**Background**

A start-up works with two children's clinics. Its young users have mild spasticity: they can reach for a thing but cannot close the hand on it. The start-up needs a tendon-driven hand exoskeleton glove for the left hand, and wants the first units on children this year. There is no motor yet. A helper, the child's other hand or a test rig pulls, and those pulls will be measured so that a drive can be chosen later.

**Goals**

- Close thumb, index and middle finger on an object, and open them again when the pull ends. Ring and little finger stay free.
- Hold 0.5 kg between the three fingertips.
- Give 0.3 N m at each finger's knuckle with 25 N in each tendon strand.
- Need no more than 60 mm of pull.
- Go onto a hand that resists opening within 5 minutes, with one helper and no tools.

**Constraints**

- 40 a year, each made to one child's measurements.
- Reference child: forearm 62 x 52 mm; hand at the knuckles 66 x 39 mm; digits 18 mm across at the first finger bones and the thumb, 14.6 mm at the second finger bones; fingertips 12.9 mm, thumb tip 14.3 mm.
- At most 50 g worn, and no further down the arm than 200 mm below the middle knuckle.
- No hard part may bear on palm or forearm, and no small part may work loose.
- Worn or outgrown digit parts are changed by hand, without replacing the glove.
- Indoor use, with sweat and damp wiping.
- Parts and labour: 300 euros a glove.
- The maker is a small prototype workshop with one fitter. It has no budget for moulds and cannot print rubbery plastics.

## Design

## What the hand and the pull ask for

Each strand carries 25 N, so a loop of two strands is pulled with 50 N. A knuckle torque of 0.3 N m then needs 300 / 25 = 12 mm of lever before losses. The 0.5 kg object weighs 4.9 N and hangs on friction alone. A clenched fist stretches whatever opens the hand, so I size the return parts for a knuckle at 90 degrees as well as for a normal grasp.

## Whose joints carry the load

| Choice | Options | Decision |
|---|---|---|
| Structure | Rigid hinges, or the child's own skeleton | Nine joints with hinge pairs of 3 g take 27 g of the 50 g, and each must line up with a joint. The skeleton does the work. |
| Body | Closed glove, or a sheet that wraps | A resisting hand will not slide into a closed glove. A flat sheet wraps round it. |
| Opening | Second set of cords, or springs | Cords on the back need a second pull. Elastic links open the hand by themselves. |
| Finger drive | One cord each, or one shared | A shared cord slides in its loop, so one finger can stop on an object while the other closes on. |

## A sheet light enough for a child

The frame is polyurethane rubber sheet, 0.6 mm thick, about 207 x 174 mm when flat. Its area after cut-outs is about 30,000 mm², so it weighs 30,000 x 0.6 x 1.15 / 1,000 = 21 g. At 1 mm it would weigh 35 g and leave 15 g for everything else.

The thumb passes through an oval of 47 x 54 mm. The flaps overlap by 24 mm on the back and close with 20 mm hook-and-loop tape at hand and forearm. Notches in both flaps leave a window about 26 mm wide over the wrist.

## Opening the hand without a second pull

Eight links lie along the backs of the digits, each 16 mm wide and 1.6 mm thick. The index root link must stretch about 14 mm as its knuckle bends to 90 degrees, besides 2.5 mm of preload. A plain strip would have a rate near 30 MPa x 25.6 mm² / 29 mm = 26 N/mm, and would pull with hundreds of newtons. Cross slots turn it into a row of bending frames at about 1 N/mm. The most stretched root link pulls with 22 N in a fist.

## Rings that pass each other

Each finger has two rings and the thumb one. A ring has three pieces:

- A soft closed hoop, 3 mm wide, so that no joint lies in the path of the cord's pull.
- A nylon housing on the back, with two posts for the links' eyes. The hoop's key snaps in under the eyes and shuts them in.
- A nylon anchor on the palm side, with the cord's eye. It is 4.8 mm long and 5.1 mm high, so that a finger's second anchor passes inside its first as the finger closes.

The thumb's anchor carries most, 41 N. The hoop's thinnest section is 1.3 x 3 mm on each side: 41 / (2 x 3.9) = 5.3 MPa.

## Cords across the palm

Two braided polyethylene cords, 0.6 mm thick, run in guides on the palm and end in two loops below the wrist guides. The knuckle guide's eye lies about 31 mm nearer the palm than the index knuckle's axis, so the strand has more lever there than the ring's 10.3 mm alone.

One thumb strand bends the thumb. The other crosses the palm and draws it into opposition, and must turn through 111 degrees on its way to the wrist. In a plain eye with friction of 0.15 it would keep 1 / e^(0.15 x 1.94) = 75% of its pull. A 623 ball bearing with a V-groove avoids most of that loss. It carries 2 x 25 x sin 55.5° = 41 N. The side guide's eye stands 2.9 mm over the sheet against 1.1 mm for the others, so this strand crosses over the finger cord.

## Forty gloves, forty sizes

Thimble moulds in four sizes at 1,500 euros each would add 6,000 / 40 = 150 euros a glove in the first year, half the price aim. Every piece sized to the child is therefore cut or sintered from a file. The workshop cannot print rubber, so soft pieces are flat profiles and hard fittings are separate.

| Pieces | Material | Process | What it asks of the shape |
|---|---|---|---|
| Frame, 8 links | Polyurethane rubber | Laser-cut sheet | Flat when free |
| 5 hoops | Polyurethane rubber | Laser-cut, 3 mm sheet | One profile through the thickness |
| 7 guides, 3 studs, pulley seat | PA12 | Sintered, tumbled | Broad feet for bonding |
| 5 housings, 5 anchors | PA12 | Sintered, tumbled | Walls of about 0.8 mm or more |
| 3 thimbles | PA12, soft coat | Sintered to size | Coat gives the grip |
| 3 liners | Closed-cell foam | Laser-cut | Self-adhesive |
| Axle | Aluminium 6061-T4, anodised | Turned | Soft enough to spin over |
| Bearing, tape, cord | Stainless steel, fabric, polyethylene | Bought | Stock sizes |

Guides, studs and seat go through the sheet from the skin side and are bonded over their feet. Foam 3 mm thick covers the feet that face the skin.

## Bench, wearing and repair

1. Rivet the bearing to its seat with the axle, and seal the spun rim with lacquer, keeping it off the balls.
2. Bond seat, guides and studs into the flat frame, then stick on liners and tape.
3. Build each digit module from the thimble: button on the tip link, hook the eyes over a housing's posts, snap in the hoop, slide on the anchor.
4. Thread both cords and tie them to the thimbles.
5. To wear it, pass the thumb through its hole, wrap and close the frame, slide on rings and thimbles, and button the three root tabs over their studs. That last step tensions the links.

A worn link comes out once anchor and hoop are off. The bonded fittings stay with the frame.

## Against the brief

| Target | Verdict |
|---|---|
| Three digits close and reopen, two stay free | To be tested. No part goes on the ring or little finger. |
| 0.5 kg held | Missed on smooth round objects, and to be tested on others; see below. |
| 0.3 N m at the knuckles | Missed near full closure. Half closed, I estimate 0.38 N m at the index and 0.46 N m at the middle finger. |
| Pull up to 60 mm | Estimated 44 mm for the fingers and 22 mm for the thumb; about 51 mm from fully stretched fingers. To be tested. |
| 50 g | To be tested on the scales: 41 g specified, without the changes asked for below. |
| 200 mm below the middle knuckle | Met: 180 mm. |
| On in 5 minutes | To be tested. |
| Nothing hard on palm or forearm | To be tested in wear. Foam lies over the feet. |
| No loose small parts | To be tested. The axle is riveted, but the snapped rings need a pull test. |
| Digit parts changed by hand | To be tested. They are buttoned, hooked or snapped, but a new thimble or anchor also needs its cord untied and tied again. |
| Sweat and wiping | To be tested. Stainless bearing, anodised axle and closed-cell foam serve it, but spinning cracks the anodising on the axle's rim, which must then be sealed with lacquer. |
| 300 euros, no moulds | Not costed. No moulds are used; flat cutting, sintering and stock parts serve the price. |

The model does not yet have the changes asked for here. The weak spots stay open until these are made and tested, and the buyer and the clinics have answered:

- **Pinch.** I estimate 4 N at each fingertip. The pads meet at about 90 degrees to each other, not face to face, so a ball between them needs a friction coefficient near tan 45° = 1. The thumb's base swings first, which gives a tip grip. No soft coat promises that friction on a smooth ball, so before release the thimbles need gripping faces that meet squarely. Their slope and the force left on them have to be worked out and tried with 0.5 kg.
- **Full closure.** Closing free fingers completely already takes about 20 of the 25 N, so little is left for gripping small things. Does the buyer need 0.3 N m there too? It would take softer links at least, and these open a resisting hand less firmly.
- **Ring pressure.** If the whole 41 N pressed across the thumb, a narrow hoop would put 41 / (18 x 3) = 0.76 MPa on the skin. Full pulls must be short, and the skin watched. That alone does not protect a child: before release each hoop needs a broad, stiff shell with a soft lining under it, across the back of the digit, and each loop a limiter that slips before the skin is overloaded. Shell width and slip force follow from a pressure that the clinics must set; a lower pull costs grip.
- **Frame edge.** With the index knuckle past about 60 degrees, its first ring meets the frame's edge, which folds. The edge must be cut back there. The strip above the thumb hole is only about 9 mm wide, so the depth of the cut and the strength left have to be worked out, and the top of the hole may have to come down too.
- **Wrist fit.** The sheet bends only one way, so it runs straight past the wrist and stands off there. It needs a dart or an elastic strap to draw it in.

design.py (build123d, millimetres) builds the pieces and their assembly, and ends with product, the parts list, where each made piece names the folder of its shop programs. Its other words: bodies: what moves as one, the first standing still; joins: how the copies of a body hold; joints: a tree, each at 0 in the pose drawn; holds_by: the pair that keeps a setting, or hand, or load; couples: gears, screws, belts and cables; springs: their two ends; cables: drawn only; order: each copy with the way it comes from, and how far; show: about six seconds of the product at work; stands: false if it is held, hung or bolted down; mounted: what a wall, door or bench holds; prop: only held or worked on; in_place: wound, tied or threaded where it sits; yearly: how many are made in a year; spec: the ratings, loads, sizes and flows of such a product; tools: tool points with their payload. Part 1 of 2:

FILE: design.py
"""Tendon-driven hand exoskeleton for a child's left hand.

A soft sheet wraps hand and forearm. Thumb, index and middle finger each wear a module of rings and a thimble, strung on
slotted elastic links along the back. Two cords on the palm side close the digits; the links open them again.
"""

import functools
import math
from bisect import bisect
from collections import namedtuple
from itertools import accumulate

from build123d import *


# ---------------------------------------------------------------- sizes

PLAY = 0.2
NYLON_WALL = 0.8  # least wall of the sintered pieces
SHORE = 95

# The wearer's arm, on which the frame is laid out. Heights count from the frame's forearm edge.
# Each half of a section is four tangent arcs: the palm, its edge, the flank and the back. They meet at these degrees round from the palm's middle.
ARCS = (0, 2, 107, 165, 180)
PALM_EDGE = 22  # radius, the same all along the frame
# Rows: height, thumb side, little-finger side, palm, back, radius of the palm's edges.
FOREARM = (0, -30, 31.5, -29.5, 22, PALM_EDGE)
KNUCKLES = (175, -32.5, 33.5, -21, 17.5, PALM_EDGE)
ARM = [(-10, -32, 33, -31, 24.5, 24), FOREARM, KNUCKLES, (181, -33, 31.5, -15, 18, 18), (187, -28, 23, -8, 16, 12), (193, -15, 13, 2, 12, 4.5)]
ON_ARM = Pos(0, 0, -ARM[0][0])

# Frame: a soft sheet of 207 x 174 that lies flat when it is off, and is drawn as it wraps the arm. A place on it is
# (across, height), where across runs round the arm from the middle of the palm and is negative toward the thumb.
SHEET = 0.6
FRAME_LENGTH = 174
KNUCKLE_EDGE = [(-24, FRAME_LENGTH), (2, 171), (24, 164)]  # (depth, height), from the palm to the back
OVERLAP, SEAM = 24, 2.5  # the middle of the overlap lies this far toward the little finger
FLAP_CORNER, FLAP_TOP, FLAP_TRIM = 3, 167, 20
NOTCH = [(32, 0), (46, 11), (62, 22), (77, 25), (91, 19), (99, 8), (103, 0)]  # (height, depth from the side edge)
THUMB_HOLE_AT, THUMB_HOLE = (-28.5, 137), (47, 54)
TAPE_WIDTH, TAPE = 20, 1.0
HAND_PAD, FOREARM_PAD = (103, 163), (1, 32)  # from height, to height
SPIRAL = SHEET + 2 * TAPE  # in one turn the sheet rises by this much, and so lies over itself and both tapes
WRAP = 210  # degrees round the arm, each way from the palm, that take in both flaps

Foot = namedtuple("Foot", "tail thickness dish")  # the tail keeps the fitting upright under its load; the dish follows the arm's curve
GUIDE_FOOT, SIDE_FOOT, STUD_FOOT = Foot(11, 1, 0.2), Foot(11, 1, 0), Foot(15, 1.2, 0.2)
FOOT_WIDTH, FOOT_AHEAD, FOOT_CORNER, FOOT_EDGE = 9, 3.2, 3, 0.4
GUIDE_WIDTH, GUIDE_LENGTH, GUIDE_CROWN, GUIDE_ROUND, GUIDE_EDGE = 6.4, 5, 2.9, 2.6, 0.5  # the crown stands this far over the eye's middle
GUIDE_NECK, GUIDE_NECK_ROUND = (5.2, 3.4), 1  # an oblong, which sets the guide's heading while the bond cures
EYE, EYE_ROUND = 1.5, 1.5  # both mouths of an eye flare, and bend the cord by a radius of three diameters
LOW_EYE, HIGH_EYE = 1.1, 2.9  # the side guide's eye is the high one: it carries the thumb's strand 1.1 clear over both fingers'
Guide = namedtuple("Guide", "across z turn eye", defaults=[LOW_EYE])
GUIDES = {
    "index knuckle": Guide(-1.5, 170.5, 0), "middle knuckle": Guide(11, 170.5, 0), "side": Guide(-3.6, 150, 90, HIGH_EYE),
    "flexor wrist": Guide(-7, 115, 25), "index wrist": Guide(4.5, 120, 180), "middle wrist": Guide(14.5, 120, 180), "pulley wrist": Guide(24.5, 119, 180),
}
STUD_NECK = 4  # in the sheet
STUD, STUD_HEAD, STUD_HEAD_HEIGHT = 2.4, 4.2, 1.2

LINER, LINER_CORNER, LINER_BITE = 3, 4, 30  # the bite is an arc that follows the rim of the thumb hole
PALM_LINER = (-14, 39, 101, 173.5)  # across from and to, height from and to
STUD_LINER, STUD_LINER_BEND = (14, 22.5), 20  # across and along; radius

# Pulley: open stainless ball bearing 623, 3 x 10 x 4. It lies flat on the sheet, and a keeper on each run holds the cord in the plane of its groove.
PULLEY_AT, PULLEY_GAP = (23, 151), 0.5  # between the sheet and the outer ring
BEARING_BORE, BEARING_OUTSIDE, BEARING_WIDTH, BEARING_EDGE = 3, 10, 4, 0.15
INNER_RING, OUTER_RING_BORE, BALL, BALLS = 4.8, 7.2, 1.4, 7
GROOVE, GROOVE_DEPTH = 1.6, 0.6  # a V round the outer ring holds the cord
SEAT_FOOT, SEAT_THICKNESS, SEAT_CORNER, SEAT_DROP = (24, 27), 1.2, 9, 4  # the foot lies round the palm's edge, and reaches further toward the wrist
SEAT_BOSS, SEAT_SHOULDER = 8, 4.6  # in the sheet, and under the inner ring
KEEPER, KEEPER_LENGTH, KEEPER_AHEAD, KEEPER_FLARE = 3.6, 2.4, 5.8, 0.4  # a small eye on the seat, so far along each run from the groove
AXLE = BEARING_BORE + 0.005  # m5 in the bore of the 623: the inner ring stands still
AXLE_FLANGE, AXLE_FLANGE_HEIGHT = 5, 0.5  # sunk in the seat's foot
AXLE_GRIP = PULLEY_GAP + SHEET + SEAT_THICKNESS - AXLE_FLANGE_HEIGHT  # the seat, between flange and inner ring
AXLE_RIM, AXLE_RIM_HEIGHT, AXLE_HOLLOW, AXLE_HOLLOW_DEPTH = 3.8, 0.3, 1.5, 1  # the hollow end is spun over the inner ring

LINK, LINK_WIDTH, LINK_CORNER = 1.6, 16, 0.6
LINK_GAP, NOTCH_FLARE = 1.2, 0.8  # width of slots and notches; the notches are wider at their mouths
# Cells, width of the necks, length of the slots, hardness. All links of a finger have a rate of about 1 N/mm, so that its joints
# bend together; each pulls with 2.4 to 4 N at rest, and 11 to 17 N closed. The thumb's long link has 0.9 N/mm and its tip link 1.5.
Cut = namedtuple("Cut", "cells neck slot shore")
ROOT_CUTS = {"Index": Cut(3, 6, 11.8, 90), "Middle": Cut(3, 5, 12.6, 90), "Thumb": Cut(6, 6, 12.6, SHORE)}
TIP_CUTS = {"Index": Cut(3, 6, 11.6, SHORE), "Middle": Cut(3, 6, 12.6, SHORE), "Thumb": Cut(3, 6, 11.5, SHORE)}
CENTRE_CUT = Cut(3, 6, 12.6, SHORE)
TAB_WIDTH, TAB_BAR = 7, 2.2  # the bar lies behind the stud and takes the pull
TAB_SLOT, TAB_CROSS, TAB_SLIT = 5.2, (4.2, 1.2), 1  # a finger's buttonhole is a cross; the thumb's is round, and is slit to pass the stud's head
TONGUE_WIDTH, TONGUE_BAR, TONGUE_ROUND = 6.8, 1.6, 0.6  # a closed eye round a post of its housing; the bar lies behind the post
# Links are tension springs, cut shorter than they are worn; buttoning the root tab stretches the whole module. Worn, each eye and buttonhole lies
# round its post with its bar behind it. They are drawn at their free length, so that each bar is sunk in its post by these amounts
TONGUE_PRELOAD, TAB_PRELOAD = 2, 0.5
END_FLAT = 5.2  # a link is straight for this far from each anchor
THUMB_TAB_BEND = (2.4, 3.6, -24)  # straight, length of the bend, angle

RING_WIDTH, RING_WALL, HOOP_ROUND = 3, 1.5, 0.3
LARGE_BORE, SMALL_BORE = 18, 14.6
BARB = 0.4  # depth of the catches that keep housing and anchor on the hoop
KEY_NECK, KEY_RISE, KEY_TOP = 6.8, 1.7, 2.6  # the hoop's key, which snaps into the housing and shuts the links' pocket; heights from the bore
HOUSING_WIDTH, HOUSING_ROOF, HOUSING_CORNER, HOUSING_EDGE = 10.4, 1.4, 1.6, 0.3
HOUSING_LIFT = 0.6  # the housing stays this far off the skin: on the back only the soft hoop bears on the digit
POST_WIDTH, POST_THICKNESS, POST_ROUND, POST_LAP = 3.6, 1.4, 0.5, 1  # two posts hang from the roof, and reach this far past the top of the key
POCKET = 2 * TONGUE_BAR + PLAY  # between the posts, for the bars of two links
HOUSING_LENGTH = POCKET + 2 * POST_THICKNESS
TIER = KEY_TOP + PLAY / 2 + LINK / 2
# An anchor is short and low, so that a finger's second one passes inside its first as the joint between them closes.
ANCHOR_WIDTH, ANCHOR_LENGTH, ANCHOR_EDGE = 8.6, RING_WIDTH + PLAY + 2 * NYLON_WALL, 0.5
SADDLE, SADDLE_HEIGHT, SADDLE_BAND = 5.5, 2.9, 1.3  # radius, height from the bore, the hoop over it: the cord's eye presses the saddle into the hoop
EYE_FLOOR = 0.5  # the flat side of an anchor's eye lies this far from its middle
ANCHOR_EYE_HEIGHT = NYLON_WALL + EYE_FLOOR

# Thimbles: bore, and from the tip the rim on the nail side, the rim on the pad side, the link's button and the cord's hole.
Thimble = namedtuple("Thimble", "bore nail pad button tie")
FINGER_THIMBLE, THUMB_THIMBLE = Thimble(12.6, 17, 14, 11, 8), Thimble(14, 19, 16, 13, 9)
THIMBLE_WALL, THIMBLE_PAD_WALL, THIMBLE_FLAT, THIMBLE_STEP_ROUND = NYLON_WALL, 1.6, 1.0, 2
NAIL_FLAT = 0.8  # the bore is flat over the nail: that keeps the thimble from turning, and backs the button
THIMBLE_GRIP = 0.3  # the bore is this much smaller than the fingertip, whose flesh gives; tip link and cord both draw the thimble on
BUTTON, BUTTON_HEAD, BUTTON_SEAT, BUTTON_SEAT_HEIGHT, BUTTON_LEAN = 3.2, 4.8, 5.6, 0.6, 8  # it leans away from the link's pull
CHANNEL_DEPTH = 0.6  # the cord comes back under the finger's pad in a channel

# Cords: braided polyethylene. One runs from index to middle finger, the other from the thumb round the pulley and back.
# Each hangs in a plain loop below the wrist guides; the loop slides round whatever pulls it, and shares the pull between its strands.
CORD, CORD_BEND, KNOT, KNOT_EYE = 0.6, 2, 2.2, 1.2
Loop = namedtuple("Loop", "guide drop radius angle")  # the guide on the little finger's side, and the loop's round foot under it
LOOPS = {"finger": Loop("middle wrist", 26, 5, 180), "thumb": Loop("pulley wrist", 28, 7, 145)}
HANG, HANG_OUT = 12, 2.5  # this far under and in front of its guide, a strand leaves the frame and hangs plumb
OVER_EDGE = (-3, 1, 40)  # until its finger bends, a strand lies over the frame's edge: so far beside its knuckle guide and beyond the edge, and its heading
BIGHT = 60  # the degrees of its foot by which a loop is held

# Digits: first joint; tilt, spread and roll of the plane in which it bends; lengths and flexion of its three bones;
# radius at its three joints; rings as (bone, distance along it, bore); thimble.
Digit = namedtuple("Digit", "root tilt spread roll lengths bends radii rings thimble")
DIGITS = {
    "Index": Digit((-25.5, 8, 175), 0, 16, -2, (40.5, 22.5, 22.5), (10, 12, 12), (9.4, 8.3, 7), ((0, 21.5, LARGE_BORE), (1, 10.5, SMALL_BORE)), FINGER_THIMBLE),
    "Middle": Digit((-7.5, 9.5, 180), 0, 8, -3, (44.5, 25, 23.5), (4, 12, 12), (9.4, 8.3, 7), ((0, 25.5, LARGE_BORE), (1, 10.5, SMALL_BORE)), FINGER_THIMBLE),
    "Thumb": Digit((-24, -6, 130), 39, 0, 100, (43, 26, 26), (-39, 27, 17), (12.5, 10.8, 8.7), ((1, 13, LARGE_BORE),), THUMB_THIMBLE),
}
FINGERS = ("Index", "Middle")
FINGER_STUD_HEIGHT, THUMB_STUD_HEIGHT = 160, 113
THUMB_TAB_HEADING = -15
# The axis of the thumb's base leans from the arm's line out of the palm and toward the little finger. The root link has an arm of 5.5 about it
# and the two strands 28 together (11.6 and 30 at the next joint), so that the cord swings the base first, and turns the thumb's pad toward the fingers.
OPPOSITION = (20, 5)
CONVERGENCE = {"Index": 20, "Middle": 12}  # a knuckle's axis is turned so far about its finger: the cord draws the spread fingers in toward its guides

# The rest of the wearer's hand
FREE_FINGERS = [((11.5, 5, 176), (5, 0, 0), 83, 7.8), ((25, 3, 166), (6, 9, 0), 63, 6.8)]  # ring and little finger: root, lean, length, radius
THENAR_AT, THENAR = (-19, -12, 137), (17.5, 26)  # ball of the thumb: radius, half its height
SKIN_GAP = 0.05


# ---------------------------------------------------------------- the arm's form

def spaced(first, last, count):
    return [first + (last - first) * k / (count - 1) for k in range(count)]


def facing(turn):
    """Outward, so many degrees round from the middle of the palm."""
    return Vector(math.sin(math.radians(turn)), -math.cos(math.radians(turn)), 0)


@functools.cache
def arc_radii(row):
    """The palm's arc gives a section its width; flank and back bring it round to the middle of the back."""
    _, x0, x1, palm, back, edge = row
    chords = [facing(last) - facing(first) for first, last in zip(ARCS, ARCS[1:])]
    middle = edge + ((x1 - x0) / 2 - edge) / chords[0].X
    rest, area = Vector(0, back - palm) - chords[0] * middle - chords[1] * edge, chords[2].cross(chords[3]).Z
    return middle, edge, rest.cross(chords[3]).Z / area, chords[2].cross(rest).Z / area


@functools.cache
def oval_point(row, turn):
    """Where a row's section faces that way."""
    z, x0, x1, palm, _, _ = row
    turn = (turn + 180) % 360 - 180
    passed = [facing(math.copysign(min(abs(turn), end), turn)) for end in ARCS]
    return sum(((last - first) * radius for first, last, radius in zip(passed, passed[1:], arc_radii(row))), Vector((x0 + x1) / 2, palm, z))


def skin_point(turn, z, height=0.0, rows=(FOREARM, KNUCKLES)):
    """So far off the straight line that joins the like points of two rows. Such lines make a surface that unrolls flat."""
    k = min(max(bisect([row[0] for row in rows], z) - 1, 0), len(rows) - 2)
    low, high = (oval_point(row, turn) for row in rows[k:k + 2])
    return low + (high - low) * ((z - low.Z) / (high.Z - low.Z)) + facing(turn) * height


def wall_point(turn, z, height=0.0):
    """So far off the frame's inner face, which winds round the arm as a spiral."""
    return skin_point(turn, z, height - SPIRAL * turn / 360) - facing(turn + 90) * (SPIRAL / math.tau)


@functools.cache
def girth(z):
    """Distances along the frame from the middle of the palm, degree by degree from -WRAP."""
    points = [wall_point(turn, z) for turn in range(-WRAP, WRAP + 1)]
    run = [0, *accumulate((b - a).length for a, b in zip(points, points[1:]))]
    return [distance - run[WRAP] for distance in run]


def turn_at(across, z):
    run = girth(z)
    k = min(max(bisect(run, across) - 1, 0), len(run) - 2)
    return k - WRAP + (across - run[k]) / (run[k + 1] - run[k])


def even_turns(first, last, count, z):
    """Turns at even steps along the frame."""
    return [turn_at(across, z) for across in spaced(girth(z)[WRAP + first], girth(z)[WRAP + last], count)]


def on_wall(turn, z):
    """The plane that touches the frame's outer face there: x across, y up the arm, z outward."""
    sideways, upward = facing(turn + 90), wall_point(turn, z + 1) - wall_point(turn, z)
    return Plane(wall_point(turn, z, SHEET), sideways, sideways.cross(upward))


def on_frame(across, z, heading=0):
    return Location(on_wall(turn_at(across, z), z)) * Rot(0, 0, heading)


def seam(z, side):
    """The middle of the overlap, reached round the thumb side (-1) or the little-finger side (1)."""
    return girth(z)[WRAP + side * 180] + wall_point(side * 180, z).X - SEAM


def band(z, turns, inner, outer):
    """The section of a strip that lies round the arm, between two heights off the frame's inner face."""
    sides = [[wall_point(turn, z, height) for turn in turns] for height in (inner, outer)]
    curves = [Edge.make_spline(side, parameters=list(range(len(side)))) for side in sides]
    return Face(Wire([curves[0], Edge.make_line(sides[0][-1], sides[1][-1]), curves[1], Edge.make_line(sides[1][0], sides[0][0])]))


def layer(first, last, count, inner, outer):
    """That strip between two turns, from the forearm edge to past the knuckles."""
    with BuildPart() as part:
        loft([band(z, even_turns(first, last, count, z), inner, outer) for z in spaced(0, FRAME_LENGTH + 1, 8)])
    return part.part


def under_frame(turn):
    """The skin follows the spiral, and sinks under the outer flap to pass beneath the inner one."""
    t = min(max((-turn - 100) / 65, 0), 1)
    return -SPIRAL * (turn / 360 + t * t * (3 - 2 * t)) - SKIN_GAP


def closed_section(points):
    return Face(Wire([Edge.make_spline(points, periodic=True, parameters=list(range(len(points) + 1)))]))


def thumb_opening():
    """The oval of the thumb hole, run square through the frame's wall."""
    rim = [on_frame(THUMB_HOLE_AT[0] + THUMB_HOLE[0] / 2 * math.cos(a), THUMB_HOLE_AT[1] + THUMB_HOLE[1] / 2 * math.sin(a)).position for a in spaced(0, math.tau, 25)[:-1]]
    outward = facing(turn_at(*THUMB_HOLE_AT))
    focus = Plane(on_frame(*THUMB_HOLE_AT).position - outward * THUMB_HOLE[0] * 0.6, (0, 0, 1), outward)
    seen = [focus.to_local_coords(p) for p in rim]
    with BuildPart() as opening:
        loft([closed_section([focus.from_local_coords((p.X, p.Y * depth / p.Z, depth)) for p in seen]) for depth in (THUMB_HOLE[0] * 0.2, THUMB_HOLE[0] * 1.2)], ruled=True)
    return opening.part


# ---------------------------------------------------------------- where the pieces lie

def guide_place(name):
    return on_frame(*GUIDES[name][:3])


def guide_eye(name):
    """In a guide's eye, z along the cord and away from the foot's tail."""
    return guide_place(name) * Pos(0, 0, GUIDES[name].eye) * Rot(-90, 0, 0)


PULLEY_PITCH = BEARING_OUTSIDE / 2 - GROOVE_DEPTH + CORD * math.hypot(GROOVE / 2, GROOVE_DEPTH) / GROOVE  # radius of the cord in its groove
SEAT = on_frame(*PULLEY_AT)
PULLEY = SEAT * Pos(0, 0, PULLEY_GAP)
GROOVE_HEIGHT = PULLEY_GAP + BEARING_WIDTH / 2


def run_off(name, sense):
    """The degrees round the pulley at which the cord leaves it for a guide, clockwise (-1) or the other way (1)."""
    to = Plane(SEAT).to_local_coords((guide_eye(name) * Pos(0, 0, -GUIDE_LENGTH / 2)).position)
    return (math.degrees(math.atan2(to.Y, to.X) - sense * math.acos(PULLEY_PITCH / math.hypot(to.X, to.Y))) + 180) % 360 - 180


SIDE_RUN, WRIST_RUN = run_off("side", 1), run_off("pulley wrist", -1)
KEEPERS = [Rot(0, 0, turn) * Pos(PULLEY_PITCH, sense * KEEPER_AHEAD) for turn, sense in ((SIDE_RUN, 1), (WRIST_RUN, -1))]  # on SEAT, y along the cord
KEEPER_EYE = Pos(0, 0, GROOVE_HEIGHT) * Rot(-90, 0, 0)


def keeper_hole(keeper):
    """Where a keeper passes through the sheet, which curves away round the palm's edge."""
    radius = PALM_EDGE + SHEET / 2
    lean = math.degrees(math.asin(keeper.position.X / radius))
    return SEAT * Pos(0, keeper.position.Y, -SHEET / 2 - radius) * Rot(0, lean, 0) * Pos(0, 0, radius + SHEET / 2) * Rot(0, 0, keeper.orientation.Z)


def digit_plane(name):
    """At the digit's first joint: x the joints' axis, y toward the nail."""
    d = DIGITS[name]
    return Pos(d.root) * Rot(d.tilt, 0, 0) * Rot(0, -d.spread, 0) * Rot(0, 0, d.roll)


def joint_axis(name, k):
    """The first joint of each digit turns about an oblique axis; the others lie square to the plane in which it is drawn."""
    plane = Plane(digit_plane(name))
    if k:
        return plane.x_dir
    if name == "Thumb":
        return Plane(Rot(*OPPOSITION, 0)).z_dir
    return plane.x_dir.rotate(Axis((0, 0, 0), plane.z_dir), CONVERGENCE[name])


def bone(name, k, flexed=(0, 0, 0)):
    """At the near joint of bone k, z along the bone; bone 3 is the tip."""
    d = DIGITS[name]
    place = Location(d.root, joint_axis(name, 0), float(flexed[0])) * Pos(-Vector(d.root)) * digit_plane(name)
    for length, bend, more in zip((0, *d.lengths[:k]), (*d.bends, 0), (0, *flexed[1:], 0)):
        place = place * Pos(0, 0, length) * Rot(bend + more, 0, 0)
    return place


def ring_place(name, k, flexed=(0, 0, 0)):
    on, distance, _ = DIGITS[name].rings[k]
    return bone(name, on, flexed) * Pos(0, 0, distance)


def ring_eye(name, k, flexed=(0, 0, 0)):
    return ring_place(name, k, flexed) * Pos(0, -DIGITS[name].rings[k][2] / 2 - ANCHOR_EYE_HEIGHT, 0)


def tip_knot(name, flexed=(0, 0, 0)):
    """Just below the thimble's rim, on the pad side."""
    thimble = DIGITS[name].thimble
    return bone(name, 3, flexed) * Pos(0, -thimble.bore / 2 - THIMBLE_PAD_WALL, -thimble.pad - KNOT / 2)


def under_guide(name, drop):
    """On the plumb line of a loop, with x along the frame."""
    guide = LOOPS[name].guide
    return Pos(guide_eye(guide).position) * Pos(0, -HANG_OUT, -drop) * Rot(0, 0, turn_at(*GUIDES[guide][:2]))


def loop_centre(name):
    loop = LOOPS[name]
    return under_guide(name, loop.drop - loop.radius) * Pos(-loop.radius, 0, 0)


def tier(name, k):
    """The middle of the pocket in a ring's housing."""
    return ring_place(name, k) * Pos(0, DIGITS[name].rings[k][2] / 2 + TIER, 0)


TAB_HEIGHT = PLAY + LINK / 2
BUTTON_TAB_HEIGHT = THIMBLE_WALL + BUTTON_SEAT_HEIGHT + PLAY + LINK / 2


def button_place(thimble):
    """On a thimble's bore, at the root of its button."""
    return Pos(0, thimble.bore / 2, -thimble.button) * Rot(BUTTON_LEAN - 90, 0, 0)


@functools.cache
def stud_place(name):
    """On the outer flap, where the plane in which a digit bends passes through the middle of its stud."""
    z, plane, (near, far) = THUMB_STUD_HEIGHT if name == "Thumb" else FINGER_STUD_HEIGHT, Plane(digit_plane(name)), (-60, -190)

    def aside(turn):
        return plane.to_local_coords(on_wall(turn, z).offset(TAB_HEIGHT).origin).X

    while near - far > 1e-7:
        turn = (near + far) / 2
        near, far = (turn, far) if aside(turn) * aside(near) > 0 else (near, turn)
    return Location(on_wall(near, z))


def one_bend_from(known, spot):
    """The place at a spot in the same plane, headed so that one even bend joins it to the known place."""
    there = (known.inverse() * Pos(spot)).position
    return known * Pos(0, there.Y, there.Z) * Rot(-2 * math.degrees(math.atan(there.Y / there.Z)), 0, 0)


def root_tab(name):
    """The middle of a root link's tab on its stud."""
    spot = (stud_place(name) * Pos(0, 0, TAB_HEIGHT)).position
    if name == "Thumb":
        return digit_plane(name) * Pos(Plane(digit_plane(name)).to_local_coords(spot)) * Rot(THUMB_TAB_HEADING, 0, 0)
    return one_bend_from(tier(name, 0), spot)


def tip_tab(name):
    """The middle of a tip link's tab on the thimble's button."""
    return one_bend_from(tier(name, -1), (bone(name, 3) * button_place(DIGITS[name].thimble) * Pos(0, 0, BUTTON_TAB_HEIGHT)).position)


# A link runs from its first anchor along z, with y toward the nail. Its ends are a "tongue" with a closed eye, or a tab whose
# buttonhole is a "cross", a slit "eye" or a plain hole for a "button". run: (length, angle) of each straight and bend, on its middle plane.
Link = namedtuple("Link", "ends cut run")
CATCH = POCKET / 2 + TONGUE_PRELOAD
POST = {"cross": STUD, "eye": STUD, "button": BUTTON}
SHOULDER = {"tongue": CATCH + POST_THICKNESS + PLAY, "cross": TAB_PRELOAD - STUD / 2 + TAB_SLOT, "eye": TAB_PRELOAD - STUD / 2 + TAB_SLOT, "button": TAB_PRELOAD + BUTTON / 2}


def along(run, distance):
    """The place so far along a link; it goes on straight past both ends."""
    place = Location()
    for length, angle in run:
        step = min(max(distance, 0), length)
        if angle:
            radius = length / math.radians(angle)
            place = place * Pos(0, -radius, 0) * Rot(angle * step / length, 0, 0) * Pos(0, radius, 0)
        else:
            place = place * Pos(0, 0, step)
        distance -= step
    return place * Pos(0, 0, distance)


def run_between(start, end, first=()):
    """Straight, widest bend and straight that lead from one anchor to the next."""
    there = (start * along(first, sum(length for length, _ in first))).inverse() * end
    angle = there.orientation.X
    turn = math.radians(angle)
    far = -there.position.Y / math.sin(turn)
    near = there.position.Z - far * math.cos(turn)
    tangent = min(near, far) - END_FLAT
    return (*first, (near - tangent, 0), (tangent / math.tan(turn / 2) * turn, angle), (far - tangent, 0))


def root_link(name):
    kind, first = ("eye", ((THUMB_TAB_BEND[0], 0), THUMB_TAB_BEND[1:])) if name == "Thumb" else ("cross", ())
    return Link((kind, "tongue"), ROOT_CUTS[name], run_between(root_tab(name), tier(name, 0), first))


def tip_link(name):
    return Link(("tongue", "button"), TIP_CUTS[name], run_between(tier(name, -1), tip_tab(name)))


CENTRE_LINK = Link(("tongue", "tongue"), CENTRE_CUT, run_between(tier("Index", 0), tier("Index", 1)))


def face_of(place):
    """The plane of a link at a place: x across, y back along it, z toward the nail."""
    return Plane(place * Rot(-90, 0, 0))


# A liner runs round the arm like a link, with its middle plane from its place along z, and y toward the sheet.
# bite: where it comes nearest to the middle of the palm from the thumb hole, along the arm and along the run.
Liner = namedtuple("Liner", "run width bite")
ROUND_ARM = Pos(0, 0, -SHEET - LINER / 2) * Rot(90, 90, 0)


def palm_liner():
    """Straight across the palm, and round both its edges; and its place."""
    first, last, low, high = PALM_LINER
    z = (low + high) / 2
    near, far = (girth(z)[WRAP + side * ARCS[1]] for side in (-1, 1))
    bends = [(length * (1 - LINER / 2 / PALM_EDGE), math.degrees(length / PALM_EDGE) + 2 * ARCS[1]) for length in (near - first, last - far)]
    run = (bends[0], (far - near, 0), bends[1])
    start, end = (wall_point(side * ARCS[1], z, SHEET) for side in (-1, 1))
    upward = wall_point(bends[1][1], high) - wall_point(bends[1][1], low)
    outward = (end - start).cross(upward)
    place = Location(Plane(start, upward.cross(outward), outward)) * ROUND_ARM * along(run, run[0][0]).inverse()
    return Liner(run, high - low, (THUMB_HOLE_AT[1] - z, THUMB_HOLE_AT[0] + THUMB_HOLE[0] / 2 + PLAY - near + run[0][0])), place


PALM_PATCH, PALM_LINER_PLACE = palm_liner()
STUD_PATCH = Liner(((STUD_LINER[0], math.degrees(STUD_LINER[0] / STUD_LINER_BEND)),), STUD_LINER[1], None)
LINED_STUDS = ("Index", "Thumb")  # the middle stud's foot lies between the flaps


def patch_place(name):
    """Over the middle of a stud's foot, which is thicker than the others and holds it a little off the sheet."""
    return stud_place(name) * Pos(0, (FOOT_AHEAD - STUD_FOOT.tail) / 2, -PLAY) * ROUND_ARM * along(STUD_PATCH.run, STUD_LINER[0] / 2).inverse()


# ---------------------------------------------------------------- pieces

UP, DOWN = (Align.CENTER, Align.CENTER, Align.MIN), (Align.CENTER, Align.CENTER, Align.MAX)


def eye(length, floor=EYE / 2):
    """The way for the cord along z, with a flat floor toward +y. Toward -y and both sides, where the cord bears, its mouths flare."""
    with BuildSketch() as flank:
        Rectangle(EYE / 2 + EYE_ROUND, length + 2 * PLAY, align=(Align.MIN, Align.CENTER))
        with Locations((EYE / 2 + EYE_ROUND, 0)):
            SlotOverall(length, 2 * EYE_ROUND, rotation=90, mode=Mode.SUBTRACT)
    with BuildPart() as part:
        with BuildSketch(Plane.XZ):
            add(flank.sketch)
        revolve(axis=-Axis.Z, revolution_arc=180)
        with BuildSketch(Plane.XZ):
            add(flank.sketch)
            mirror(about=Plane.YZ)
        extrude(amount=-floor)
    return part.part


def foot_outline(shape):
    """From the middle of a guide or stud, with the tail toward -y."""
    with BuildSketch() as outline:
        with Locations((0, FOOT_AHEAD)):
            RectangleRounded(FOOT_WIDTH, FOOT_AHEAD + shape.tail, FOOT_CORNER, align=(Align.CENTER, Align.MAX))
    return outline.sketch


def foot(shape):
    """The foot of a guide or stud, under the sheet whose outer face is z = 0; it is flat and has a round rim toward the skin."""
    with BuildPart() as part:
        with BuildSketch(Plane.XY.offset(-SHEET)):
            add(foot_outline(shape))
        extrude(amount=-shape.thickness)
        fillet(part.edges().group_by(Axis.Z)[0], FOOT_EDGE)
        if shape.dish:
            radius = (FOOT_WIDTH / 2) ** 2 / (2 * shape.dish)
            with Locations((0, 0, -SHEET - radius)):
                Cylinder(radius, 3 * shape.tail, rotation=(90, 0, 0), mode=Mode.INTERSECT)
    return part.part


def make_guide(height, shape):
    """An arch with an eye for the cord along y, at that height. The sheet stretches over the arch, and closes round the neck under it."""
    with BuildPart() as guide:
        with BuildSketch(Plane.XZ) as arch:
            Rectangle(GUIDE_WIDTH, height + GUIDE_CROWN, align=(Align.CENTER, Align.MIN))
            fillet(arch.vertices().group_by(Axis.Y)[-1], GUIDE_ROUND)
        extrude(amount=GUIDE_LENGTH / 2, both=True)
        fillet([e for e in guide.edges() if e.center().Z > PLAY and abs(e.center().Y) > GUIDE_LENGTH / 2 - PLAY], GUIDE_EDGE)
        with Locations(Pos(0, 0, height) * Rot(-90, 0, 0)):
            add(eye(GUIDE_LENGTH), mode=Mode.SUBTRACT)
        with BuildSketch():
            RectangleRounded(*GUIDE_NECK, GUIDE_NECK_ROUND)
        extrude(amount=-SHEET - shape.thickness / 2)
        add(foot(shape))
    return guide.part


def button(seat, seat_height, post, head):
    """A seat that ends at seat_height, a post for a link's tab, and a head with a lead-in; along z."""
    under = seat_height + LINK + 2 * PLAY
    with BuildPart() as part:
        with BuildSketch(Plane.XZ):
            Polygon((0, 0), (seat / 2, 0), (seat / 2, seat_height - PLAY), (seat / 2 - 2 * PLAY, seat_height), (post / 2, seat_height), (post / 2, under), (head / 2, under),
                    (head / 2, under + STUD_HEAD_HEIGHT / 2), (post / 2, under + STUD_HEAD_HEIGHT), (0, under + STUD_HEAD_HEIGHT), align=None)
        revolve(axis=Axis.Z)
    return part.part


def make_stud():
    """Its neck ends flush with the sheet, so that a root link's tab pulls as low as it can."""
    sunk = SHEET + STUD_FOOT.thickness / 2
    with BuildPart() as stud:
        with Locations((0, 0, -sunk)):
            add(button(STUD_NECK, sunk, STUD, STUD_HEAD))
        add(foot(STUD_FOOT))
    return stud.part


def make_pulley_seat():
    """On the sheet's outer face, about the pulley's axis. Boss and keepers rise through the sheet from a curved foot, which keeps the axle upright."""
    depth = SHEET + PALM_EDGE
    with BuildPart() as seat:
        with BuildSketch():
            with Locations((0, -SEAT_DROP)):
                RectangleRounded(*SEAT_FOOT, SEAT_CORNER)
        extrude(amount=-depth)
        with Locations(Pos(0, 0, -depth) * Rot(90, 0, 0)):
            Cylinder(PALM_EDGE, 2 * SEAT_FOOT[1], mode=Mode.INTERSECT)
        Cylinder(SEAT_BOSS / 2, depth / 2, align=DOWN)
        Cylinder(SEAT_SHOULDER / 2, PULLEY_GAP, align=UP)
        with BuildSketch(*[Plane(keeper * KEEPER_EYE) for keeper in KEEPERS]):
            Circle(KEEPER / 2)
            Rectangle(KEEPER, depth / 2, align=(Align.CENTER, Align.MIN))
        extrude(amount=KEEPER_LENGTH / 2, both=True)
        with Locations(Pos(0, 0, -depth) * Rot(90, 0, 0)):
            Cylinder(PALM_EDGE - SEAT_THICKNESS, 2 * SEAT_FOOT[1], mode=Mode.SUBTRACT)
        for keeper in KEEPERS:
            with BuildSketch(Plane(keeper * KEEPER_EYE * Rot(90, 0, 0))):
                with BuildLine():
                    mouth, end = EYE / 2 + KEEPER_FLARE, KEEPER_LENGTH / 2
                    ThreePointArc((mouth, -end), (EYE / 2, 0), (mouth, end))
                    Polyline((mouth, end), (0, end), (0, -end), (mouth, -end))
                make_face()
            revolve(axis=Axis.Z.located(keeper * KEEPER_EYE), mode=Mode.SUBTRACT)
        with Locations((0, 0, PULLEY_GAP - AXLE_GRIP)):
            Cylinder(AXLE_FLANGE / 2 + PLAY, depth, align=DOWN, mode=Mode.SUBTRACT)
        Hole((BEARING_BORE + PLAY / 2) / 2)
    return seat.part


def flap_trim(side):
    """What is cut off one flap to leave its free edge, waist and round corners; side is the sign of x at that edge."""
    def at(depth, z):
        return SEAM + side * (OVERLAP / 2 - depth), z
    low, high = -PLAY, FLAP_TOP
    with BuildPart() as part:
        with BuildSketch(Plane.XZ) as waste:
            with BuildLine():
                waist = Spline([at(depth, z) for z, depth in NOTCH])
                Polyline(waist @ 1, at(0, high), at(2 * FLAP_CORNER, high), at(2 * FLAP_CORNER, high + 3), at(-FLAP_TRIM, high + 3),
                         at(-FLAP_TRIM, low - 3), at(2 * FLAP_CORNER, low - 3), at(2 * FLAP_CORNER, low), at(0, low), waist @ 0)
            make_face()
            fillet([v for v in waste.vertices() if abs(v.X - at(0, 0)[0]) < 0.01], FLAP_CORNER)
        extrude(amount=-40)
    return part.part


@functools.cache
def make_frame():
    """One sheet round hand and forearm, with a hole for each fitting. The side notches meet in a window over the wrist."""
    middle = Plane(wall_point(0, FRAME_LENGTH / 2), (0, 1, 0), (1, 0, 0)) * Face.make_rect(TAPE_WIDTH, 2 * FRAME_LENGTH)
    halves = ShapeList(layer(-WRAP, WRAP, 81, 0, SHEET).solid().split(middle, keep=Keep.ALL)).sort_by(Axis.X)
    with BuildPart() as frame:
        for half, side in zip(halves, (1, -1)):
            add(half - flap_trim(side))
        with BuildSketch(Plane.YZ):
            with BuildLine():
                edge = Spline(KNUCKLE_EDGE)
                Polyline(edge @ 1, (KNUCKLE_EDGE[-1][0], FRAME_LENGTH + 5), (KNUCKLE_EDGE[0][0], FRAME_LENGTH + 5), edge @ 0)
            make_face()
        extrude(amount=50, both=True, mode=Mode.SUBTRACT)
        add(thumb_opening(), mode=Mode.SUBTRACT)
        with BuildSketch(*[Plane(guide_place(name)) for name in GUIDES]):
            RectangleRounded(*GUIDE_NECK, GUIDE_NECK_ROUND)
        with BuildSketch(*[Plane(stud_place(name)) for name in DIGITS]):
            Circle(STUD_NECK / 2)
        with BuildSketch(Plane(SEAT)):
            Circle(SEAT_BOSS / 2)
        with BuildSketch(*[Plane(keeper_hole(keeper)) for keeper in KEEPERS]):
            Rectangle(KEEPER + PLAY, KEEPER_LENGTH + PLAY)
        extrude(amount=3 * SHEET, both=True, mode=Mode.SUBTRACT)
    return frame.part


def make_pad(span, hooks):
    """A length of closure tape: hooks on the outer face of the inner flap, loops under the outer flap, where they are snipped round a stud's foot."""
    side, heights = (1, (SHEET, SHEET + TAPE)) if hooks else (-1, (-TAPE, 0))
    with BuildPart() as pad:
        loft([band(z, [turn_at(seam(z, side) + u, z) for u in spaced(-TAPE_WIDTH / 2, TAPE_WIDTH / 2, 7)], *heights) for z in spaced(*span, 6)])
        if not hooks:
            with BuildSketch(Plane(stud_place("Middle"))):
                offset(foot_outline(STUD_FOOT), PLAY)
            extrude(amount=-FOOT_WIDTH / 2, mode=Mode.SUBTRACT)
    return pad.part


def make_axle(spun=True):
    """A flanged pin with a hollow end, from the face of its flange. Its rim is spun over the inner ring; until then it stands straight."""
    length = AXLE_GRIP + BEARING_WIDTH
    rim, height = (AXLE_RIM, AXLE_RIM_HEIGHT) if spun else (AXLE, AXLE_RIM_HEIGHT * (AXLE_RIM ** 2 - AXLE_HOLLOW ** 2) / (AXLE ** 2 - AXLE_HOLLOW ** 2))
    with BuildPart() as axle:
        Cylinder(AXLE_FLANGE / 2, AXLE_FLANGE_HEIGHT, align=DOWN)
        Cylinder(AXLE / 2, length, align=UP)
        with Locations((0, 0, length)):
            Cylinder(rim / 2, height, align=UP)
        chamfer(axle.edges().group_by(Axis.Z)[-1], BEARING_EDGE)
        with Locations((0, 0, length + height)):
            Hole(AXLE_HOLLOW / 2, AXLE_HOLLOW_DEPTH - AXLE_RIM_HEIGHT + height)
    return axle.part


def make_inner_ring():
    with BuildPart() as ring:
        Cylinder(INNER_RING / 2, BEARING_WIDTH, align=UP)
        with Locations((0, 0, BEARING_WIDTH / 2)):
            Torus((INNER_RING + OUTER_RING_BORE) / 4, BALL / 2 + 0.02, mode=Mode.SUBTRACT)
        Hole(BEARING_BORE / 2)
    return ring.part


def make_outer_ring():
    """With its balls, which show since the bearing has no shields."""
    with BuildPart() as ring:
        Cylinder(BEARING_OUTSIDE / 2, BEARING_WIDTH, align=UP)
        chamfer(ring.edges().filter_by(GeomType.CIRCLE), BEARING_EDGE)
        with BuildSketch(Plane.XZ):
            with Locations((BEARING_OUTSIDE / 2, BEARING_WIDTH / 2)):
                Polygon((0, -GROOVE / 2), (0, GROOVE / 2), (-GROOVE_DEPTH, 0), align=None)
        revolve(axis=Axis.Z, mode=Mode.SUBTRACT)
        Hole(OUTER_RING_BORE / 2)
        with Locations((0, 0, BEARING_WIDTH / 2)), PolarLocations((INNER_RING + OUTER_RING_BORE) / 4, BALLS):
            Sphere(BALL / 2, rotation=(0, 0, 180))
    return ring.part


def strip(run, first, last, width, thickness=LINK):
    """The stretch of a link or liner between two distances along it."""
    marks = [first, *(d for d in accumulate(length for length, _ in run[:-1]) if first + 0.01 < d < last - 0.01), last]
    with BuildPart() as part:
        with BuildSketch(Plane.YZ):
            with BuildLine():
                def spot(distance, side):
                    p = (along(run, distance) * Pos(0, side * thickness / 2, 0)).position
                    return Vector(p.Y, p.Z)
                for side in (-1, 1):
                    for a, b in zip(marks, marks[1:]):
                        start, middle, end = (spot(d, side) for d in (a, (a + b) / 2, b))
                        Line(start, end) if ((start + end) / 2 - middle).length < 1e-5 else ThreePointArc(start, middle, end)
                for d in (first, last):
                    Line(spot(d, -1), spot(d, 1))
            make_face()
        extrude(amount=width / 2, both=True)
    return part.part


def make_liner(liner, grown=0.0):
    """A patch of foam with round corners; the palm's is cut back from the rim of the thumb hole. It is drawn at its free thickness over the feet"""
    length = sum(step for step, _ in liner.run)
    with BuildPart() as part:
        add(strip(liner.run, 0, length, liner.width, LINER + 2 * grown))
        for distance, turn in ((0, 0), (length, 180)):
            with BuildSketch(face_of(along(liner.run, distance) * Rot(0, turn, 0))):
                Rectangle(liner.width + 2 * LINER, 2 * LINER_CORNER)
                RectangleRounded(liner.width, 3 * LINER_CORNER, LINER_CORNER, align=(Align.CENTER, Align.MAX), mode=Mode.SUBTRACT)
        if liner.bite:
            with BuildSketch(face_of(along(liner.run, liner.bite[1]))):
                with Locations((liner.bite[0], LINER_BITE)):
                    Circle(LINER_BITE)
        extrude(amount=2 * LINER, both=True, mode=Mode.SUBTRACT)
    return part.part


def edge_notches(cut):
    """The two notches that leave a neck between cells."""
    with BuildSketch() as notches:
        with PolarLocations(cut.neck / 2, 2):
            depth = (LINK_WIDTH - cut.neck) / 2 + 0.5
            Polygon((0, -LINK_GAP / 2), (depth, -(LINK_GAP + NOTCH_FLARE) / 2), (depth, (LINK_GAP + NOTCH_FLARE) / 2), (0, LINK_GAP / 2), align=None)
        fillet([v for v in notches.vertices() if abs(v.X) < cut.neck / 2 + 0.1], 0.45 * LINK_GAP)
    return notches.sketch


def tongue():
    """The closed eye at a link's end, from the middle of its housing, with the link toward -y; its root reaches into the first cell."""
    root, half = -SHOULDER["tongue"], TONGUE_WIDTH / 2
    flank = [(half + 2 * TONGUE_ROUND, root - TONGUE_ROUND / 2), (half + 2 * TONGUE_ROUND, root), (half, root), (half, TONGUE_BAR - CATCH)]
    with BuildSketch() as end:
        Polygon(*flank, *[(-x, y) for x, y in reversed(flank)], align=None)
        fillet([v for v in end.vertices() if abs(v.X) < half + 0.01], TONGUE_ROUND)
        with Locations((0, -CATCH)):
            RectangleRounded(POST_WIDTH + PLAY, POST_THICKNESS + PLAY, POST_ROUND, align=(Align.CENTER, Align.MAX), mode=Mode.SUBTRACT)
    return end.sketch


def buttonhole(kind):
    """The opening in a tab, from the middle of its stud, with the link toward -y."""
    width, bearing = POST[kind] + PLAY, POST[kind] / 2 - TAB_PRELOAD
    with BuildSketch() as hole:
        with Locations((0, bearing - width / 2)):
            Circle(width / 2)
        with Locations((0, bearing - TAB_SLOT / 2)):
            if kind != "button":
                SlotOverall(TAB_SLOT, width if kind == "cross" else TAB_SLIT, rotation=90)
            if kind == "cross":
                SlotOverall(*TAB_CROSS)
    return hole.sketch


def make_link(link):
    """A row of cells, each a frame round one cross slot, joined by necks; pulled, the slots open."""
    length, cut = sum(step for step, _ in link.run), link.cut
    first = max(SHOULDER[link.ends[0]], sum(step for step, _ in link.run[:-3]) + PLAY)
    last = length - SHOULDER[link.ends[1]]
    pitch = (last - first + LINK_GAP) / cut.cells
    with BuildPart() as part:
        add(strip(link.run, first, last, LINK_WIDTH))
        with BuildSketch(*[face_of(along(link.run, first + (k + 0.5) * pitch - LINK_GAP / 2)) for k in range(cut.cells)]):
            SlotOverall(cut.slot, LINK_GAP)
        with BuildSketch(*[face_of(along(link.run, first + k * pitch - LINK_GAP / 2)) for k in range(1, cut.cells)]):
            add(edge_notches(cut))
        extrude(amount=LINK, both=True, mode=Mode.SUBTRACT)
        fillet([e for e in part.edges().filter_by(GeomType.LINE) if abs(e.center().X) > LINK_WIDTH / 2 - 0.01 and abs(e.length - LINK) < 0.01], LINK_CORNER)
        for kind, anchor, shoulder, outward in zip(link.ends, (0, length), (first, last), (-1, 1)):
            face = face_of(along(link.run, anchor) * Rot(0, 90 + 90 * outward, 0))
            if kind == "tongue":
                with BuildSketch(face):
                    add(tongue())
                extrude(amount=LINK / 2, both=True)
            else:
                add(strip(link.run, *sorted((shoulder, anchor + outward * (POST[kind] / 2 - TAB_PRELOAD + TAB_BAR))), TAB_WIDTH))
                with BuildSketch(face):
                    add(buttonhole(kind))
                extrude(amount=LINK, both=True, mode=Mode.SUBTRACT)
    return part.part


def saddle_centre(bore):
    return SADDLE - SADDLE_HEIGHT - bore / 2


def hoop_outline(bore, grown=0.0):
    """The outside of a hoop: round the digit, drawn out over the anchor's saddle, and with the key for the housing on its back."""
    radius, nose, centre = bore / 2 + RING_WALL + grown, SADDLE + SADDLE_BAND + grown, saddle_centre(bore)
    flank = Vector(0, -1).rotate(Axis.Z, math.degrees(math.acos((nose - radius) / centre)))
    a, b = flank * radius, flank * nose + Vector(0, centre)
    neck, head, rise, top = KEY_NECK / 2 + grown, KEY_NECK / 2 + BARB + PLAY / 2 + grown, bore / 2 + KEY_RISE - grown, bore / 2 + KEY_TOP + grown
    key = [(neck, 0), (neck, rise), (head, rise), (head, top - BARB), (head - BARB, top)]
    with BuildSketch() as outline:
        Circle(radius)
        with Locations((0, centre)):
            Circle(nose)
        for side in ([(b.X, b.Y), (a.X, a.Y)], key):
            Polygon(*side, *[(-x, y) for x, y in reversed(side)], align=None)
    return outline.sketch


def make_hoop(bore):
    """The soft part of a ring. The anchor's saddle lies in a pocket of its bore, whose ends keep it from sliding round."""
    with BuildSketch() as pocket:
        with Locations((0, saddle_centre(bore))):
            Circle(SADDLE)
            Rectangle(ANCHOR_WIDTH + PLAY, 3 * SADDLE, mode=Mode.INTERSECT)
    with BuildPart() as hoop:
        with BuildSketch() as profile:
            add(hoop_outline(bore))
            Circle(bore / 2, mode=Mode.SUBTRACT)
            add(pocket.sketch, mode=Mode.SUBTRACT)
            fillet([v for v in profile.vertices() if abs(abs(v.X) - (ANCHOR_WIDTH + PLAY) / 2) < 0.01 and v.Y < 0], HOOP_ROUND)
        extrude(amount=RING_WIDTH / 2, both=True)
    return hoop.part


def make_housing(bore):
    """The rigid back of a ring, open toward the digit. Each link's eye is hooked over a post, and the hoop's key snaps in between the posts and shuts both in."""
    roof = bore / 2 + TIER + LINK / 2 + PLAY / 2
    room = hoop_outline(bore, PLAY / 2)
    with BuildPart() as housing:
        with BuildSketch() as block:
            Rectangle(HOUSING_WIDTH, roof + HOUSING_ROOF, align=(Align.CENTER, Align.MIN))
            fillet(block.vertices().group_by(Axis.Y)[-1], HOUSING_CORNER)
            Circle(bore / 2 + HOUSING_LIFT, mode=Mode.SUBTRACT)
        extrude(amount=HOUSING_LENGTH / 2, both=True)
        fillet([e for e in housing.edges() if abs(e.center().Z) > HOUSING_LENGTH / 2 - 0.01 and (e.center().Y > bore / 2 + TIER or abs(e.center().X) > HOUSING_WIDTH / 2 - 0.01)], HOUSING_EDGE)
        with BuildSketch():
            add(room)
        extrude(amount=POCKET / 2, both=True, mode=Mode.SUBTRACT)
        with BuildSketch():
            Rectangle(KEY_NECK + PLAY, roof, align=(Align.CENTER, Align.MIN))
        extrude(amount=HOUSING_LENGTH, both=True, mode=Mode.SUBTRACT)
        with BuildSketch(Plane.XZ.offset(-roof - HOUSING_ROOF / 2)):
            with GridLocations(0, POCKET + POST_THICKNESS, 1, 2):
                RectangleRounded(POST_WIDTH, POST_THICKNESS, POST_ROUND)
        extrude(amount=HOUSING_ROOF / 2 + LINK + PLAY + POST_LAP)
        chamfer([e for e in housing.edges() if abs(e.center().Y - (roof - LINK - PLAY - POST_LAP)) < 0.01 and abs(e.center().X) < POST_WIDTH / 2 + 0.01], HOUSING_EDGE)
    return housing.part


def make_anchor(bore):
    """The rigid palm side of a ring. It slides on from the knuckle's side until its back wall meets the hoop, which drops behind a ramped lip."""
    centre, cover = saddle_centre(bore), SADDLE + SADDLE_BAND + PLAY / 2
    back, front = -(RING_WIDTH + PLAY) / 2, (RING_WIDTH + PLAY) / 2
    with BuildPart() as anchor:
        with BuildSketch():
            with Locations((0, centre)):
                Circle(cover + NYLON_WALL)
                Rectangle(ANCHOR_WIDTH, 2 * cover, align=(Align.CENTER, Align.MAX), mode=Mode.INTERSECT)
            Circle(bore / 2, mode=Mode.SUBTRACT)
        extrude(amount=ANCHOR_LENGTH / 2, both=True)
        fillet([e for e in anchor.edges().filter_by(GeomType.CIRCLE) if abs(e.radius - bore / 2) < 0.01], HOUSING_EDGE)
        fillet([e for e in anchor.edges().filter_by(GeomType.CIRCLE) if abs(e.radius - cover - NYLON_WALL) < 0.01], ANCHOR_EDGE)
        with BuildSketch(Plane.XZ.offset(-centre)):
            Polygon((SADDLE, back), (cover, back), (cover, ANCHOR_LENGTH), (SADDLE, ANCHOR_LENGTH), (SADDLE, ANCHOR_LENGTH / 2),
                    (SADDLE + BARB, front + BARB), (SADDLE + BARB, front), (SADDLE, front), align=None)
        revolve(axis=Axis((0, centre, 0), (0, 0, 1)), mode=Mode.SUBTRACT)
        with Locations((0, -bore / 2 - ANCHOR_EYE_HEIGHT, 0)):
            add(eye(ANCHOR_LENGTH, EYE_FLOOR), mode=Mode.SUBTRACT)
    return anchor.part


def fingertip(radius, length):
    """A rounded end at z = 0, reaching down by length."""
    with BuildPart() as tip:
        Cylinder(radius, length, align=DOWN)
        fillet(tip.edges().sort_by(Axis.Z)[-1], radius - THIMBLE_FLAT)
    return tip.part

def make_thimble(thimble):
    """A cap with its origin at the fingertip, longer on the nail side, where the tip link is buttoned on. The cord is tied through a hole in the pad and round the rim."""
    radius, reach = thimble.bore / 2, thimble.bore
    with BuildPart() as room:
        add(fingertip(radius, thimble.nail + reach))
        split(bisect_by=Plane.XZ.offset(NAIL_FLAT - radius))
        with BuildSketch(Plane.XY.offset(EYE - thimble.tie)):
            with Locations((0, -radius)):
                RectangleRounded(EYE + PLAY, 2 * CHANNEL_DEPTH, CORD / 2)
        extrude(amount=-reach)
    with BuildPart() as cap:
        with Locations((0, (THIMBLE_WALL - THIMBLE_PAD_WALL) / 2, (THIMBLE_WALL + THIMBLE_PAD_WALL) / 2)):
            add(fingertip(radius + (THIMBLE_WALL + THIMBLE_PAD_WALL) / 2, thimble.nail + reach / 2))
        with Locations(button_place(thimble) * Pos(0, 0, -THIMBLE_WALL)):
            add(button(BUTTON_SEAT, 2 * THIMBLE_WALL + BUTTON_SEAT_HEIGHT, BUTTON, BUTTON_HEAD))
        add(room.part, mode=Mode.SUBTRACT)
        with BuildSketch(Plane.YZ) as rim:
            Polygon((-reach, -thimble.pad), (-1, -thimble.pad), (1, -thimble.nail), (reach, -thimble.nail), (reach, -thimble.nail - reach), (-reach, -thimble.nail - reach), align=None)
            fillet([v for v in rim.vertices() if abs(v.X) < radius], THIMBLE_STEP_ROUND)
        extrude(amount=reach, both=True, mode=Mode.SUBTRACT)
        with BuildSketch(Plane.XZ):
            with Locations((0, -thimble.tie)):
                Circle(EYE / 2)
        extrude(amount=reach, mode=Mode.SUBTRACT)
    return cap.part


def make_knot():
    with BuildPart() as knot:
        Sphere(KNOT / 2)
        Hole(KNOT_EYE / 2)
    return knot.part


def make_loop(name):
    """The stretch of a loop's round foot by which it is pulled."""
    with BuildPart() as bight:
        with BuildLine(Plane.XZ):
            CenterArc((0, 0), LOOPS[name].radius, 0, -BIGHT)
        with BuildSketch(Plane(bight.pending_edges[0] @ 0, z_dir=bight.pending_edges[0] % 0)):
            Circle(CORD / 2)
        sweep()
    return bight.part


# The wearer's hand: it carries the axes, and is no part of the product.

@functools.cache
def make_phalanx(name, k, grown=0.0):
    """A bone with its flesh: a cup on the knuckle before it, and a knuckle or the fingertip at its far end."""
    d = DIGITS[name]
    length, near = d.lengths[k], d.radii[k] + grown
    seats = [(bore / 2 + grown, at) for on, at, bore in d.rings if on == k]
    with BuildPart() as part:
        with BuildSketch(Plane.XZ):
            with BuildLine():
                if k:
                    cup, rim = near + SKIN_GAP / 2, math.radians(d.bends[k] / 2 + 2)
                    base = RadiusArc((0, cup), (cup * math.cos(rim), cup * math.sin(rim)), cup)
                else:
                    base = RadiusArc((0, -near), (near, 0), -near)
                if k < 2:
                    far = d.radii[k + 1] + grown
                    end = RadiusArc((far, length), (0, length + far), -far)
                    if k:
                        Spline(base @ 1, *seats, end @ 0, tangents=((0, 1), (0, 1)))
                    else:
                        Polyline(base @ 1, *seats, end @ 0)
                else:
                    far = (d.thimble.bore + THIMBLE_GRIP) / 2
                    dome = RadiusArc((far, length - far + THIMBLE_FLAT), (THIMBLE_FLAT, length), THIMBLE_FLAT - far)
                    Spline(base @ 1, (far, length - d.thimble.nail), tangents=((0, 1), (0, 1)))
                    Line((far, length - d.thimble.nail), dome @ 0)
                    end = Line(dome @ 1, (0, length))
                Line(end @ 1, base @ 0)
            make_face()
        revolve(axis=Axis.Z)
        if k == 2:
            with Locations((0, far - NAIL_FLAT, length - d.thimble.nail)):
                Box(2 * far, far, length, align=(Align.CENTER, Align.MIN, Align.MIN), mode=Mode.SUBTRACT)
    return part.part


def free_finger(length, radius):
    with BuildPart() as finger:
        with BuildSketch(Plane.XZ):
            with BuildLine():
                tip = 0.78 * radius
                rows = [(1.1, 0), (1.08, 0.14), (0.96, 0.33), (0.97, 0.5), (0.86, 0.66), (0.84, 0.77)]
                side = Spline(*[(radius * r, length * z) for r, z in rows], (tip, length - tip), tangents=((0, 1), (0, 1)))
                RadiusArc(side @ 1, (0, length), -tip)
                Polyline((0, length), (0, 0), side @ 0)
            make_face()
        revolve(axis=Axis.Z)
    return finger.part


def make_hand():
    """Forearm, palm, and the two fingers that stay free. The flesh gives under the liners."""
    with BuildPart() as thenar:
        with BuildSketch(Plane.XZ):
            Ellipse(*THENAR)
            split(bisect_by=Plane.YZ)
        revolve(axis=Axis.Z)
    levels = [ARM[-1][0] - (ARM[-1][0] - ARM[0][0]) * share ** 1.5 for share in spaced(1, 0, 30)]  # closer together over the knuckles
    rounds = [[skin_point(turn, z, under_frame(turn), ARM) for turn in even_turns(-180, 180, 57, min(max(z, 0), FRAME_LENGTH))[:-1]] for z in levels]
    with BuildPart() as hand:
        loft([closed_section(points) for points in rounds])
        with Locations(Pos(THENAR_AT) * Rot(0, 0, 45)):
            add(thenar.part)
        for root, lean, length, radius in FREE_FINGERS:
            with Locations(Pos(root) * Rot(lean)):
                add(free_finger(length, radius))
        for name in DIGITS:
            with Locations(bone(name, 0)):
                add(make_phalanx(name, 0, SKIN_GAP), mode=Mode.SUBTRACT)
        for liner, place in ((PALM_PATCH, PALM_LINER_PLACE), (STUD_PATCH, patch_place("Thumb"))):
            with Locations(place * Pos(0, LINER / 4, 0)):
                add(make_liner(liner, LINER / 4), mode=Mode.SUBTRACT)
    return hand.part


# ---------------------------------------------------------------- assembly

LOW_GUIDES = [name for name, guide in GUIDES.items() if guide.eye == LOW_EYE]
LARGE_RINGS = [ON_ARM * ring_place(name, 0) for name in DIGITS]
SMALL_RINGS = [ON_ARM * ring_place(name, 1) for name in FINGERS]

if __name__ == "__main__":
    large_hoop, small_hoop = make_hoop(LARGE_BORE), make_hoop(SMALL_BORE)
    large_housing, small_housing = make_housing(LARGE_BORE), make_housing(SMALL_BORE)
    large_anchor, small_anchor = make_anchor(LARGE_BORE), make_anchor(SMALL_BORE)
    guide, stud, patch, knot = make_guide(LOW_EYE, GUIDE_FOOT), make_stud(), make_liner(STUD_PATCH), make_knot()
    centre_link, finger_thimble = make_link(CENTRE_LINK), make_thimble(FINGER_THIMBLE)
    assembly = Compound(children=[
        ON_ARM * make_frame(),  # Frame-1
        ON_ARM * make_pad(HAND_PAD, True),  # Hand hook pad-1
        ON_ARM * make_pad(HAND_PAD, False),  # Hand loop pad-1
        ON_ARM * make_pad(FOREARM_PAD, True),  # Forearm hook pad-1
        ON_ARM * make_pad(FOREARM_PAD, False),  # Forearm loop pad-1
        *[ON_ARM * guide_place(name) * guide for name in LOW_GUIDES],  # Cord guide
        ON_ARM * guide_place("side") * make_guide(HIGH_EYE, SIDE_FOOT),  # Side guide-1
        *[ON_ARM * stud_place(name) * stud for name in DIGITS],  # Link stud
        ON_ARM * SEAT * make_pulley_seat(),  # Pulley seat-1
        ON_ARM * PULLEY * make_inner_ring(),  # Pulley inner ring-1
        ON_ARM * PULLEY * make_outer_ring(),  # Pulley outer ring-1
        ON_ARM * PULLEY * Pos(0, 0, -AXLE_GRIP) * make_axle(),  # Pulley axle-1
        ON_ARM * PALM_LINER_PLACE * make_liner(PALM_PATCH),  # Palm liner-1
        *[ON_ARM * patch_place(name) * patch for name in LINED_STUDS],  # Stud liner
        *[place * large_housing for place in LARGE_RINGS],  # Large housing
        *[place * large_anchor for place in LARGE_RINGS],  # Large anchor
        *[place * large_hoop for place in LARGE_RINGS],  # Large hoop
        *[place * small_housing for place in SMALL_RINGS],  # Small housing
        *[place * small_anchor for place in SMALL_RINGS],  # Small anchor
        *[place * small_hoop for place in SMALL_RINGS],  # Small hoop
        ON_ARM * root_tab("Index") * make_link(root_link("Index")),  # Index root link-1
        ON_ARM * root_tab("Middle") * make_link(root_link("Middle")),  # Middle root link-1
        ON_ARM * root_tab("Thumb") * make_link(root_link("Thumb")),  # Thumb root link-1
        *[ON_ARM * tier(name, 0) * centre_link for name in FINGERS],  # Centre link
        ON_ARM * tier("Index", -1) * make_link(tip_link("Index")),  # Index tip link-1
        ON_ARM * tier("Middle", -1) * make_link(tip_link("Middle")),  # Middle tip link-1
        ON_ARM * tier("Thumb", -1) * make_link(tip_link("Thumb")),  # Thumb tip link-1
        *[ON_ARM * bone(name, 3) * finger_thimble for name in FINGERS],  # Finger thimble
        ON_ARM * bone("Thumb", 3) * make_thimble(THUMB_THIMBLE),  # Thumb thimble-1
        *[ON_ARM * tip_knot(name) * knot for name in DIGITS],  # Tip knot
        ON_ARM * loop_centre("finger") * make_loop("finger"),  # Finger loop-1
        ON_ARM * loop_centre("thumb") * make_loop("thumb"),  # Thumb loop-1
        ON_ARM * make_hand(),  # Hand-1
        ON_ARM * bone("Index", 0) * make_phalanx("Index", 0),  # Index proximal phalanx-1
        ON_ARM * bone("Index", 1) * make_phalanx("Index", 1),  # Index middle phalanx-1
        ON_ARM * bone("Index", 2) * make_phalanx("Index", 2),  # Index distal phalanx-1
        ON_ARM * bone("Middle", 0) * make_phalanx("Middle", 0),  # Middle proximal phalanx-1
        ON_ARM * bone("Middle", 1) * make_phalanx("Middle", 1),  # Middle middle phalanx-1
        ON_ARM * bone("Middle", 2) * make_phalanx("Middle", 2),  # Middle distal phalanx-1
        ON_ARM * bone("Thumb", 0) * make_phalanx("Thumb", 0),  # Thumb metacarpal-1
        ON_ARM * bone("Thumb", 1) * make_phalanx("Thumb", 1),  # Thumb proximal phalanx-1
        ON_ARM * bone("Thumb", 2) * make_phalanx("Thumb", 2),  # Thumb distal phalanx-1
    ])

# ---------------------------------------------------------------- product

RED, BLACK, SKIN, GREY = "#b00d28 plastic", "black plastic", "#d6a08c plastic", "#a39d99 plastic"
RED_RUBBER = "#b00d28 rubber"
NUMBER = {name: k for k, name in enumerate(DIGITS, 1)}
THIMBLES = {"Index": "Finger thimble-1", "Middle": "Finger thimble-2", "Thumb": "Thumb thimble-1"}
BONES = {name: [f"{name} {part} phalanx" for part in ("proximal", "middle", "distal")] for name in FINGERS}
BONES["Thumb"] = ["Thumb metacarpal", "Thumb proximal phalanx", "Thumb distal phalanx"]
BODIES = {name: ["frame", *(piece.lower().removesuffix(" phalanx") for piece in BONES[name])] for name in DIGITS}
CORD_OF = {"Index": "finger", "Middle": "finger", "Thumb": "thumb"}
LAST_GUIDES = {"Index": ["index knuckle"], "Middle": ["middle knuckle"], "Thumb": ["flexor wrist", "side"]}
FITTINGS = {**{f"Cord guide-{n}": guide_place(name) for n, name in enumerate(LOW_GUIDES, 1)}, "Side guide-1": guide_place("side"),
            **{f"Link stud-{n}": stud_place(name) for name, n in NUMBER.items()}}
LINERS = {"Palm liner-1": SEAT, **{f"Stud liner-{n}": stud_place(name) for n, name in enumerate(LINED_STUDS, 1)}}
